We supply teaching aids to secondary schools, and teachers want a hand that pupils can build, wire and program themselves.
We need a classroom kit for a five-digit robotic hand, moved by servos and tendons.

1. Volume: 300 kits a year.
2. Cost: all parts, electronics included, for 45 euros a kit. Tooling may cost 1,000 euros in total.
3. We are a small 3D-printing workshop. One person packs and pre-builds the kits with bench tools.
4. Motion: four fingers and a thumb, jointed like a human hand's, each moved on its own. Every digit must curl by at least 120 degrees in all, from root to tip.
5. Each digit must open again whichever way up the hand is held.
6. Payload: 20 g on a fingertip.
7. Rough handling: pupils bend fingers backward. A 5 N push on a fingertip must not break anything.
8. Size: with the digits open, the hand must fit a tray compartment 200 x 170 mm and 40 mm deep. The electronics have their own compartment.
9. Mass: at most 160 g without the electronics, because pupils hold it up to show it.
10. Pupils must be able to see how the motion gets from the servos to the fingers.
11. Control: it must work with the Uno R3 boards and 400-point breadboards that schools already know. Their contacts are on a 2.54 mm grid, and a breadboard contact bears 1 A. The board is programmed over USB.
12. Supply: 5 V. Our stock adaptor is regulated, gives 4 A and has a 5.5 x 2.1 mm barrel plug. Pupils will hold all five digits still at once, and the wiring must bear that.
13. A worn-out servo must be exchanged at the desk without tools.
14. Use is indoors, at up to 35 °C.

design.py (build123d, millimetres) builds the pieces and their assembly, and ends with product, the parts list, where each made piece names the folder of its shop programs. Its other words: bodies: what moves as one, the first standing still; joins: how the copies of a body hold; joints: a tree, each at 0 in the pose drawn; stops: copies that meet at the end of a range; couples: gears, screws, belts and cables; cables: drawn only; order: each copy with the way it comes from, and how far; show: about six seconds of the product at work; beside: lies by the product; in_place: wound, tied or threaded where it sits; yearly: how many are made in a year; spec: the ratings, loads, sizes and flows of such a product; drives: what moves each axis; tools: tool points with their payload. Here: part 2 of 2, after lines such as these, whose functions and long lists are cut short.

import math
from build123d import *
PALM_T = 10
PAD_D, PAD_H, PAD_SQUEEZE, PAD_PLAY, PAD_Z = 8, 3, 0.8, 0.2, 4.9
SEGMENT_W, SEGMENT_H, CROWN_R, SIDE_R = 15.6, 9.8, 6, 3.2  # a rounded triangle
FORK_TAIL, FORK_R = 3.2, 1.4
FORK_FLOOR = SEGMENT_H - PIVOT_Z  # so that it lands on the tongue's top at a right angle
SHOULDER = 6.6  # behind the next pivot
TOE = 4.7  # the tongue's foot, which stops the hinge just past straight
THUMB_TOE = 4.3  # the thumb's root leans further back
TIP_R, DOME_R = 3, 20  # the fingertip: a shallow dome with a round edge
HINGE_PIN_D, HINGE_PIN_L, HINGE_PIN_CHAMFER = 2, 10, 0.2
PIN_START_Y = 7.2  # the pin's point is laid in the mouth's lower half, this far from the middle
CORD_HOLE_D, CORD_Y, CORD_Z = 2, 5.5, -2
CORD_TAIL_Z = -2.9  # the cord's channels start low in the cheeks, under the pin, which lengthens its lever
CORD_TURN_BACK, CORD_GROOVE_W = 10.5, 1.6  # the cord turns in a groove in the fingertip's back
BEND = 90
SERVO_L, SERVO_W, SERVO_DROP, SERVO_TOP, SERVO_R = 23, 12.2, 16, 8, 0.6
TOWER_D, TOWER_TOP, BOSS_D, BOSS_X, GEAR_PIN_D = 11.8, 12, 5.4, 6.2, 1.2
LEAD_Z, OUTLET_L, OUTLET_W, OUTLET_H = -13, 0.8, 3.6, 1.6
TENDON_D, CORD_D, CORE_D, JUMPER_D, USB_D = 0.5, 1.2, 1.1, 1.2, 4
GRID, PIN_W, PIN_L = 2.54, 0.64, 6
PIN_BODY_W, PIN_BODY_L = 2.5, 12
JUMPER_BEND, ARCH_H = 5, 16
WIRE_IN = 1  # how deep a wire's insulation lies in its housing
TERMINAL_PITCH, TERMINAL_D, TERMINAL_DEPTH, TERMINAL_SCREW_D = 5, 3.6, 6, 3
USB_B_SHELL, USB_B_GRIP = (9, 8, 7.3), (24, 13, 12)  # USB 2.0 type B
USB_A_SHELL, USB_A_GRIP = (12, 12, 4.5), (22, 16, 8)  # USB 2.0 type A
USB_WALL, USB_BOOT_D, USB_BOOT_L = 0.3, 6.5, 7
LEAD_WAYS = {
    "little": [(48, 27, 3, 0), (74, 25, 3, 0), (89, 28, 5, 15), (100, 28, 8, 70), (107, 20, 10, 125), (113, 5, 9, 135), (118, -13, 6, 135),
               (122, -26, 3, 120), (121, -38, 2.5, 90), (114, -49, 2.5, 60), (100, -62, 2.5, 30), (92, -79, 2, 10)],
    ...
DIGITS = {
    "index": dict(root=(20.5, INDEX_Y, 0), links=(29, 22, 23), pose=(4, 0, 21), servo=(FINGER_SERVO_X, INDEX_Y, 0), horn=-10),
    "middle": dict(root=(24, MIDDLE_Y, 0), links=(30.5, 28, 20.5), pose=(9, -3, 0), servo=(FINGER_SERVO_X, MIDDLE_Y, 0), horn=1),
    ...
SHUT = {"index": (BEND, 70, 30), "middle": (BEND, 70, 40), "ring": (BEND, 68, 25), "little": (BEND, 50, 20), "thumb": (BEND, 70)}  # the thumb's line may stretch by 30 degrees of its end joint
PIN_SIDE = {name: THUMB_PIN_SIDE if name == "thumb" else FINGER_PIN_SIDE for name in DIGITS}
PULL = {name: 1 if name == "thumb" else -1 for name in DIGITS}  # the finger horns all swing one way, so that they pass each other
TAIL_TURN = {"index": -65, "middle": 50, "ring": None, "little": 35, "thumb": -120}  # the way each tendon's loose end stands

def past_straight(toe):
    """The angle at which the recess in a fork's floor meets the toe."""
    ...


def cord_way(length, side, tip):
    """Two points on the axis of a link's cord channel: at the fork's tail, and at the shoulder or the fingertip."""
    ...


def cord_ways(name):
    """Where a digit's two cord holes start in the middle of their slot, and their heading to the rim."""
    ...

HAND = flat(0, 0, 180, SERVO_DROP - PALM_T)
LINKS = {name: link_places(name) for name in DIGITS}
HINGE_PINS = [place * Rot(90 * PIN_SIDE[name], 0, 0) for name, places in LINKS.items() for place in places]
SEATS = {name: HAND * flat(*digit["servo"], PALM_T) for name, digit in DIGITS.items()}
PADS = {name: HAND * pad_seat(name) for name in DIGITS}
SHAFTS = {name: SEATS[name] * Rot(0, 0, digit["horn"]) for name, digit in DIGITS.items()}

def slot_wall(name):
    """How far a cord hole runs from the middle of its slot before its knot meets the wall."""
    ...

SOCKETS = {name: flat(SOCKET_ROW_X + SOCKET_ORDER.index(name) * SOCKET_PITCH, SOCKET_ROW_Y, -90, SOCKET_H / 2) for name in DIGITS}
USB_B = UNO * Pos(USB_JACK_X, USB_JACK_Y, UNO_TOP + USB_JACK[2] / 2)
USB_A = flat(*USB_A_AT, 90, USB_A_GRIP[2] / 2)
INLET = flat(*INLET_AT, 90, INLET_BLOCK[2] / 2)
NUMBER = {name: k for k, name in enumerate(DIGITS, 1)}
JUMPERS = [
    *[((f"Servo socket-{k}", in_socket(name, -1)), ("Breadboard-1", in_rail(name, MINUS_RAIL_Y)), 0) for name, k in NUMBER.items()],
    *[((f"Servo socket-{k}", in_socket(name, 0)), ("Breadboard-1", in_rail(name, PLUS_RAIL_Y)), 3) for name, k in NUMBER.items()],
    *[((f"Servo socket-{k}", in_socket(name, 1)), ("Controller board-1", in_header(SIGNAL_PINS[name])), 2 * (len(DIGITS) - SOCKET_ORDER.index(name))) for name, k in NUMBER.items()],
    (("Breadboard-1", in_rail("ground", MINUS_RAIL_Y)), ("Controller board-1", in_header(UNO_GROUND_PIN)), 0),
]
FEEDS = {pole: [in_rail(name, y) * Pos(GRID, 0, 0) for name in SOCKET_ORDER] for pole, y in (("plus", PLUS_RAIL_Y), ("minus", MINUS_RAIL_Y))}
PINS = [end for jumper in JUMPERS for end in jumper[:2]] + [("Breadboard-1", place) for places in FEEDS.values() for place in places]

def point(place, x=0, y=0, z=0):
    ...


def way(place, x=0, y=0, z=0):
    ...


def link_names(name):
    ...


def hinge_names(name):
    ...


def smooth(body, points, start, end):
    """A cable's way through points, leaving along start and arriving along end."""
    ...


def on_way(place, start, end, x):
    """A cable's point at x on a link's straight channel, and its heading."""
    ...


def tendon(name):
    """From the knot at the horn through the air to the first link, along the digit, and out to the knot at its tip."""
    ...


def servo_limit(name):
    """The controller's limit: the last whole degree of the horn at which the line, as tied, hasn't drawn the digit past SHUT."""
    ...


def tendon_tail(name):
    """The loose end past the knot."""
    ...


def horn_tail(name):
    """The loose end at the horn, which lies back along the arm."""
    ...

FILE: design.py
def return_cord(name):
    # The kit's elastic: from its knot in the palm's slot up one back channel, round the fingertip's groove and down the other
    links = list(zip(link_names(name), LINKS[name], DIGITS[name]["links"]))
    tip, tip_place, tip_length = links[-1]
    strands = []
    for side, start in zip((1, -1), cord_ways(name)):
        start = HAND * start
        entry = Vector(point(links[0][1], -FORK_TAIL, side * CORD_Y, CORD_TAIL_Z))
        rim = point(start, x=max((entry - start.position).length - SHOULDER, slot_wall(name) + 1))
        strand = [("palm", point(start, x=slot_wall(name)), way(start, x=1)), ("palm", rim, [round(v, 4) for v in (entry - Vector(rim)).normalized()])]
        for link, place, length in links:
            end = length - (CORD_TURN_BACK if link == tip else SHOULDER)
            strand += [(link.lower(), *on_way(place, *cord_way(length, side, link == tip), x)) for x in (1 - FORK_TAIL, end)]
        strands.append(strand)
    turn = [tip.lower(), point(tip_place, tip_length - CORD_TURN_BACK + CORD_Y, 0, CORD_Z), way(tip_place, y=-1)]
    back = [[body, at, [-v for v in heading]] for body, at, heading in reversed(strands[1])]
    return {"d": CORD_D, "finish": "white plastic", "through": [*map(list, strands[0]), turn, *back]}


def lead_core(name, core, colour):
    """One of the three cores of a servo's flat lead."""
    outlet, socket = SEATS[name] * Pos(-SERVO_W / 2 - OUTLET_L, 0, LEAD_Z) * Rot(0, 0, 180), SOCKETS[name]
    spine = smooth("palm", [point(outlet), *[p[:3] for p in LEAD_WAYS[name]], point(socket, x=-5)], way(outlet, x=1), way(socket, x=1))
    through = []
    for (body, at, heading), twist in zip(spine, [0, *[p[3] for p in LEAD_WAYS[name]], 0]):
        across = Vector(0, 0, 1).cross(Vector(heading)).normalized().rotate(Axis((0, 0, 0), heading), -twist)
        through.append([body, [round(v, 3) for v in Vector(at) - across * core * CORE_D], heading])
    through[-1][1] = point(socket, -5, -core * CORE_D)
    through.append(["palm", point(socket, WIRE_IN, -core * GRID), way(socket, x=1)])
    return {"d": CORE_D, "finish": f"{colour} plastic", "through": through}


def headed(*steps):
    """A loose wire's way through points, each with its heading."""
    return [["palm", [round(v, 3) for v in at], [round(v, 4) for v in Vector(heading).normalized()]] for at, heading in steps]


def jumper(first, second, lift):
    """An arch from one pin's housing to the other's; lift raises it over its neighbours."""
    start, end = Vector(point(first, z=PIN_BODY_L - WIRE_IN)), Vector(point(second, z=PIN_BODY_L - WIRE_IN))
    out, up = Vector(way(first, z=1)), Vector(0, 0, 1)
    steps = [(start, out)]
    if out.Z < 0.5:  # a pin that lies on the table
        steps += [(start + out * WIRE_IN, out), (start + out * (WIRE_IN + JUMPER_BEND) + up * JUMPER_BEND, up)]
    high = max(start.Z, end.Z) + WIRE_IN + lift
    near, far = (Vector(p.X, p.Y, high) for p in (steps[-1][0], end))
    span = far - near
    crest = near + span / 2 + up * min(span.length / 2, ARCH_H)
    return {"d": JUMPER_D, "finish": "#1a22b4 plastic", "through": headed(*steps, (near, up), (crest, span), (far, -up), (end, -up))}


def feed_wire(pole, k):
    """One of the five 24 AWG wires that are clamped together in a terminal of the supply socket. They fan out and arch over the breadboard."""
    side, lift, colour = {"plus": (1, 0, "red"), "minus": (-1, 6, "black")}[pole]
    terminal, fan = INLET * Pos(0, side * TERMINAL_PITCH / 2, 0), len(DIGITS) // 2 - k
    seat = Vector(0, 0, 0.9 * JUMPER_D).rotate(Axis.X, -fan * 360 / len(DIGITS))
    start, out, up = Vector(point(terminal, -TERMINAL_DEPTH / 2, seat.Y, seat.Z)), Vector(way(INLET, x=1)), Vector(0, 0, 1)
    end = Vector(point(FEEDS[pole][k], z=PIN_BODY_L - WIRE_IN))
    rise = Vector(point(terminal, WIRE_IN + JUMPER_BEND + lift / 2, fan * JUMPER_D, JUMPER_BEND + lift / 2))
    near, far = (Vector(p.X, p.Y, end.Z + WIRE_IN + lift) for p in (rise, end))
    steps = [(start, out), (start + out * (TERMINAL_DEPTH / 2 + WIRE_IN), out), (rise, up), (near, up), ((near + far) / 2 + up * ARCH_H, far - near), (far, -up), (end, -up)]
    return {"d": JUMPER_D, "finish": f"{colour} plastic", "through": headed(*steps)}


def usb_lead():
    # The lead is drawn short
    b_end, a_end = point(USB_B, x=-USB_B_GRIP[0] - USB_BOOT_L), point(USB_A, x=-USB_A_GRIP[0] - USB_BOOT_L)
    loop = (a_end[0] - b_end[0]) / 2
    return {"d": USB_D, "finish": "#3466c8 plastic", "through": smooth("palm", [b_end, (b_end[0] + loop, b_end[1] - loop, USB_D), a_end], (0, -1, 0), (0, 1, 0))}


PRINTED = ["Palm", *[link for name in DIGITS for link in link_names(name)], "Foot"]
SERVO = "SG90 micro servo with potentiometer feedback, 4.8 to 6 V, 0.18 N m, 0.65 A at stall"
UP = [0, 0, 1]
LIMITS = {name: servo_limit(name) for name in DIGITS}

bodies = {"palm": ["Palm-1"]}
joints, stops, couples, drives, joins, tools, pinning = [], [], [], [], [], [], []
pins = (f"Hinge pin-{k}" for k in range(1, len(HINGE_PINS) + 1))
for name, digit in DIGITS.items():
    case, output, arm, loop, stopper = (f"{piece}-{NUMBER[name]}" for piece in ("Servo case", "Servo output", "Horn", "Horn knot", "Tip knot"))
    bodies[f"{name} horn"] = [output, arm, loop]
    joints.append({"name": f"{name} servo", "type": "hinge", "on": "palm", "moves": f"{name} horn", "at": point(SHAFTS[name], z=TOWER_TOP),
                   "axis": [0, 0, PULL[name]], "range": [0, LIMITS[name]]})
    drives.append({"joint": f"{name} servo", "by": [case, output], "rated": 0.06, "peak": 0.18, "speed": 500})
    joins += [[f"Pocket pad-{NUMBER[name]}", "Palm-1", "glue"], [case, "Palm-1", "press"], [arm, output, "press"], [loop, arm, "linked"]]
    before = "Palm"
    for link, hinge, place, angle, shut, pin in zip(link_names(name), hinge_names(name), LINKS[name], digit["pose"], SHUT[name], pins):
        bodies[link.lower()] = [f"{link}-1", pin]
        straight, bent = round(-past_straight(THUMB_TOE if hinge == "thumb root" else TOE) - angle, 1), BEND - angle
        joints.append({"name": hinge, "type": "hinge", "on": before.lower(), "moves": link.lower(), "at": point(place), "axis": way(place, y=-1), "range": [straight, bent]})
        stops += [{"joint": hinge, "at": end, "between": [f"{link}-1", f"{before}-1"]} for end in (straight, bent)]
        # The line's length fixes both ends of the stroke, and the ratio is the mean between them. On the way the horn starts slowly, near its dead centre,
        # and the knuckle leads the outer joints
        couples.append({"follows": hinge, "drive": f"{name} servo", "ratio": math.floor(1000 * (shut - angle) / LIMITS[name]) / 1000, "cable": True})
        joins.append([pin, f"{link}-1", "press"])
        # A knuckle's pin is lowered between the fork and the next lug, slid in, and sunk with pin pliers before the next finger goes on.
        pinning += [{"put": [f"{link}-1"], "from": way(place, x=1), "travel": 12},
                    {"put": [pin], "path": [way(place, y=PIN_SIDE[name] * (PIN_START_Y + HINGE_PIN_L / 2)), way(place, z=SEGMENT_H)]}]
        before = link
    bodies[before.lower()].append(stopper)
    tools.append({"on": f"{before}-1", "at": point(place, digit["links"][-1] - 2 * TIP_R, 0, FORK_FLOOR), "payload_kg": 0.02})
joins += [["Foot-1", "Palm-1", "glue"], ["Foot-2", "Palm-1", "glue"]]
joins += [[f"Jumper pin-{k}", host, "press"] for k, (host, _) in enumerate(PINS, 1)]
joins += [[f"{part}-1", "Breadboard-1", "press"] for part in ("Bulk capacitor", "Ceramic capacitor")] + [["USB B plug-1", "Controller board-1", "press"]]


def five(piece):
    return [f"{piece}-{k}" for k in NUMBER.values()]


def gesture(seconds, *shut):
    return {"move": {f"{name} servo": LIMITS[name] if name in shut else 0 for name in DIGITS}, "seconds": seconds}


product = {
    "name": "Servo tendon-driven robotic hand, classroom kit",
    "yearly": 300,
    "pieces": {
        **{name: {"folder": name.lower().replace(" ", "_"), "material": "PLA", "finish": "#1fb4e0 plastic"} for name in PRINTED},
        "Hinge pin": {"bought": "hinge pin 2 x 10 for plastics, one end knurled 2.2 x 2", "material": "stainless steel 303", "finish": "stainless steel", "grams": 0.25},
        "Pocket pad": {"bought": "self-adhesive rubber bumper, dome 8 x 3, 70 Shore A", "material": "rubber", "finish": "black rubber", "grams": 0.1},
        "Servo case": {"bought": SERVO, "material": "PC", "finish": "#141ca0 plastic", "grams": 8.6},
        "Servo output": {"bought": SERVO, "material": "acetal (POM)", "finish": "white plastic", "grams": 0.4},
        "Horn": {"bought": "single-arm servo horn, 20-tooth spline", "material": "PA6", "finish": "white plastic", "grams": 0.25},
        # The knots are no parts of their own, but the tied ends of the bought line and cord
        "Horn knot": {"bought": "nylon line 0.5 mm, loop and clinch knot", "material": "PA6", "finish": "clear", "grams": 0.01},
        "Tip knot": {"bought": "nylon line 0.5 mm, stopper knot", "material": "PA6", "finish": "clear", "grams": 0.01},
        "Cord knot": {"bought": "elastic cord 1.2 mm, stopper knot", "material": "rubber", "finish": "white rubber", "grams": 0.01},
        "Servo socket": {"bought": "three-way servo lead socket 2.54 mm, 3 A", "material": "PA6", "finish": "black plastic", "grams": 0.4},
        "Breadboard": {"bought": "solderless breadboard, 400 points, with supply rails, 1 A a contact", "material": "ABS", "finish": "white plastic", "grams": 38},
        "Supply socket": {"bought": "DC barrel socket 5.5 x 2.1 with screw terminals for 1.5 mm2, 5 A", "material": "PA6", "finish": "black plastic", "grams": 6},
        "Bulk capacitor": {"bought": "electrolytic capacitor 470 uF 10 V, 6.3 x 11, leads 2.5 apart", "finish": "#20242c plastic", "grams": 1},
        "Ceramic capacitor": {"bought": "ceramic disc capacitor 100 nF 50 V", "finish": "#c8822a plastic", "grams": 0.1},
        "Controller board": {"bought": "Uno R3 controller board, ATmega328P, 5 V from USB", "material": "FR4", "finish": "#123c8c plastic", "grams": 25},
        "Jumper pin": {"bought": "male jumper wire plug 2.54 mm, 3 A", "material": "PA6", "finish": "black plastic", "grams": 0.12},
        "USB B plug": {"bought": "USB type B plug, moulded on its lead", "material": "PVC", "finish": "#3466c8 plastic", "grams": 5},
        "USB A plug": {"bought": "USB type A plug, moulded on its lead", "material": "PVC", "finish": "#3466c8 plastic", "grams": 4},
    },
    "bodies": bodies,
    "joins": joins,
    "joints": joints,
    "stops": stops,
    "couples": couples,
    "drives": drives,
    "tools": tools,
    # Servo rail: a regulated 5 V 4 A plug-in supply with an overload cut-out, which stays at the wall and isn't drawn, plugs into the 5 A supply socket.
    #   Five pairs of feed wires lead from there to the breadboard's rails, a pair beside each servo's jumpers, so that each 1 A contact carries about
    #   one servo's current. 470 uF and 100 nF lie across the rails. In motion the servos draw 1.2 A, with the rails at 4.95 V. All five stalled draw
    #   3.25 A: 0.65 A a contact
    # Logic rail: the USB lead gives the Uno 5 V at 50 mA and its commands, and carries no servo current. One jumper joins the two grounds.
    # Each servo has its own H-bridge and potentiometer. Its lead: brown to the minus rail, red to the plus rail (0.65 A at stall), orange to
    #   the Uno: D3 thumb, D5 index, D6 middle, D9 ring, D10 little. The pulses, at 50 Hz, span only LIMITS, at 10.5 us a degree.
    #   There is no brake, other sensor, fan or stop button.
    # Each digit has one nylon tendon, which curls it, and one loop of elastic, stretched by half to 0.9 N a strand, which opens it: 4.4 N mm at a
    #   straight hinge, against 3.1 N mm of the heaviest finger's weight. Shutting a digit takes about 4.5 N of line and 0.055 N m.
    "cables": [
        *[tendon(name) for name in DIGITS],
        *[tendon_tail(name) for name in DIGITS if TAIL_TURN[name] is not None],
        *[horn_tail(name) for name in DIGITS],
        *[return_cord(name) for name in DIGITS],
        *[lead_core(name, core, colour) for name in DIGITS for core, colour in ((-1, "#4a2418"), (0, "#c8280f"), (1, "#f0a020"))],
        *[jumper(first, second, lift) for (_, first), (_, second), lift in JUMPERS],
        *[feed_wire(pole, k) for pole in FEEDS for k in range(len(DIGITS))],
        usb_lead(),
    ],
    "order": [
        {"put": ["Palm-1"]},
        {"put": ["Foot-1", "Foot-2"], "from": [0, 0, -1], "travel": 10},
        *pinning,
        {"put": [f"Cord knot-{k}" for k in range(1, 2 * len(DIGITS) + 1)], "in_place": "tied"},
        *[{"put": [pad], "path": [way(place, z=2 * PAD_H), [0, 0, 2 * PALM_T]]} for pad, place in zip(five("Pocket pad"), PADS.values())],
        *[{"put": list(servo), "from": UP, "travel": 30} for servo in zip(five("Servo case"), five("Servo output"))],
        # Each socket comes on its servo's lead, and goes through the pocket ahead of the case
        {"put": five("Servo socket"), "from": UP, "travel": 10},
        {"put": ["Breadboard-1", "Controller board-1", "Supply socket-1"], "from": UP, "travel": 20},
        {"put": ["Bulk capacitor-1", "Ceramic capacitor-1"], "from": UP, "travel": 15},
        *[{"put": [f"Jumper pin-{k}"], "from": way(place, z=1), "travel": PIN_L + 1} for k, (_, place) in enumerate(PINS, 1)],
        {"put": ["USB B plug-1"], "from": [0, -1, 0], "travel": 15},
        {"put": ["USB A plug-1"], "from": UP, "travel": 15},
        {"put": five("Horn"), "from": UP, "travel": 10},
        {"put": five("Tip knot"), "in_place": "tied"},
        {"put": five("Horn knot"), "in_place": "tied"},
    ],
    "show": [
        gesture(1.2, *DIGITS),
        gesture(0.7, "middle", "ring", "little", "thumb"),
        gesture(0.7, "ring", "little", "thumb"),
        gesture(0.7, "little", "thumb"),
        gesture(0.7, "thumb"),
        gesture(0.9, "middle", "ring"),
        gesture(1.1),
    ],
    "beside": ["Breadboard-1", "Controller board-1", "Supply socket-1", "Bulk capacitor-1", "Ceramic capacitor-1", "USB B plug-1", "USB A plug-1",
               *[f"Jumper pin-{k}" for k, (host, _) in enumerate(PINS, 1) if not host.startswith("Servo socket")]],
    "spec": {"grams": 120, "volts": 5, "watts": 6},
}
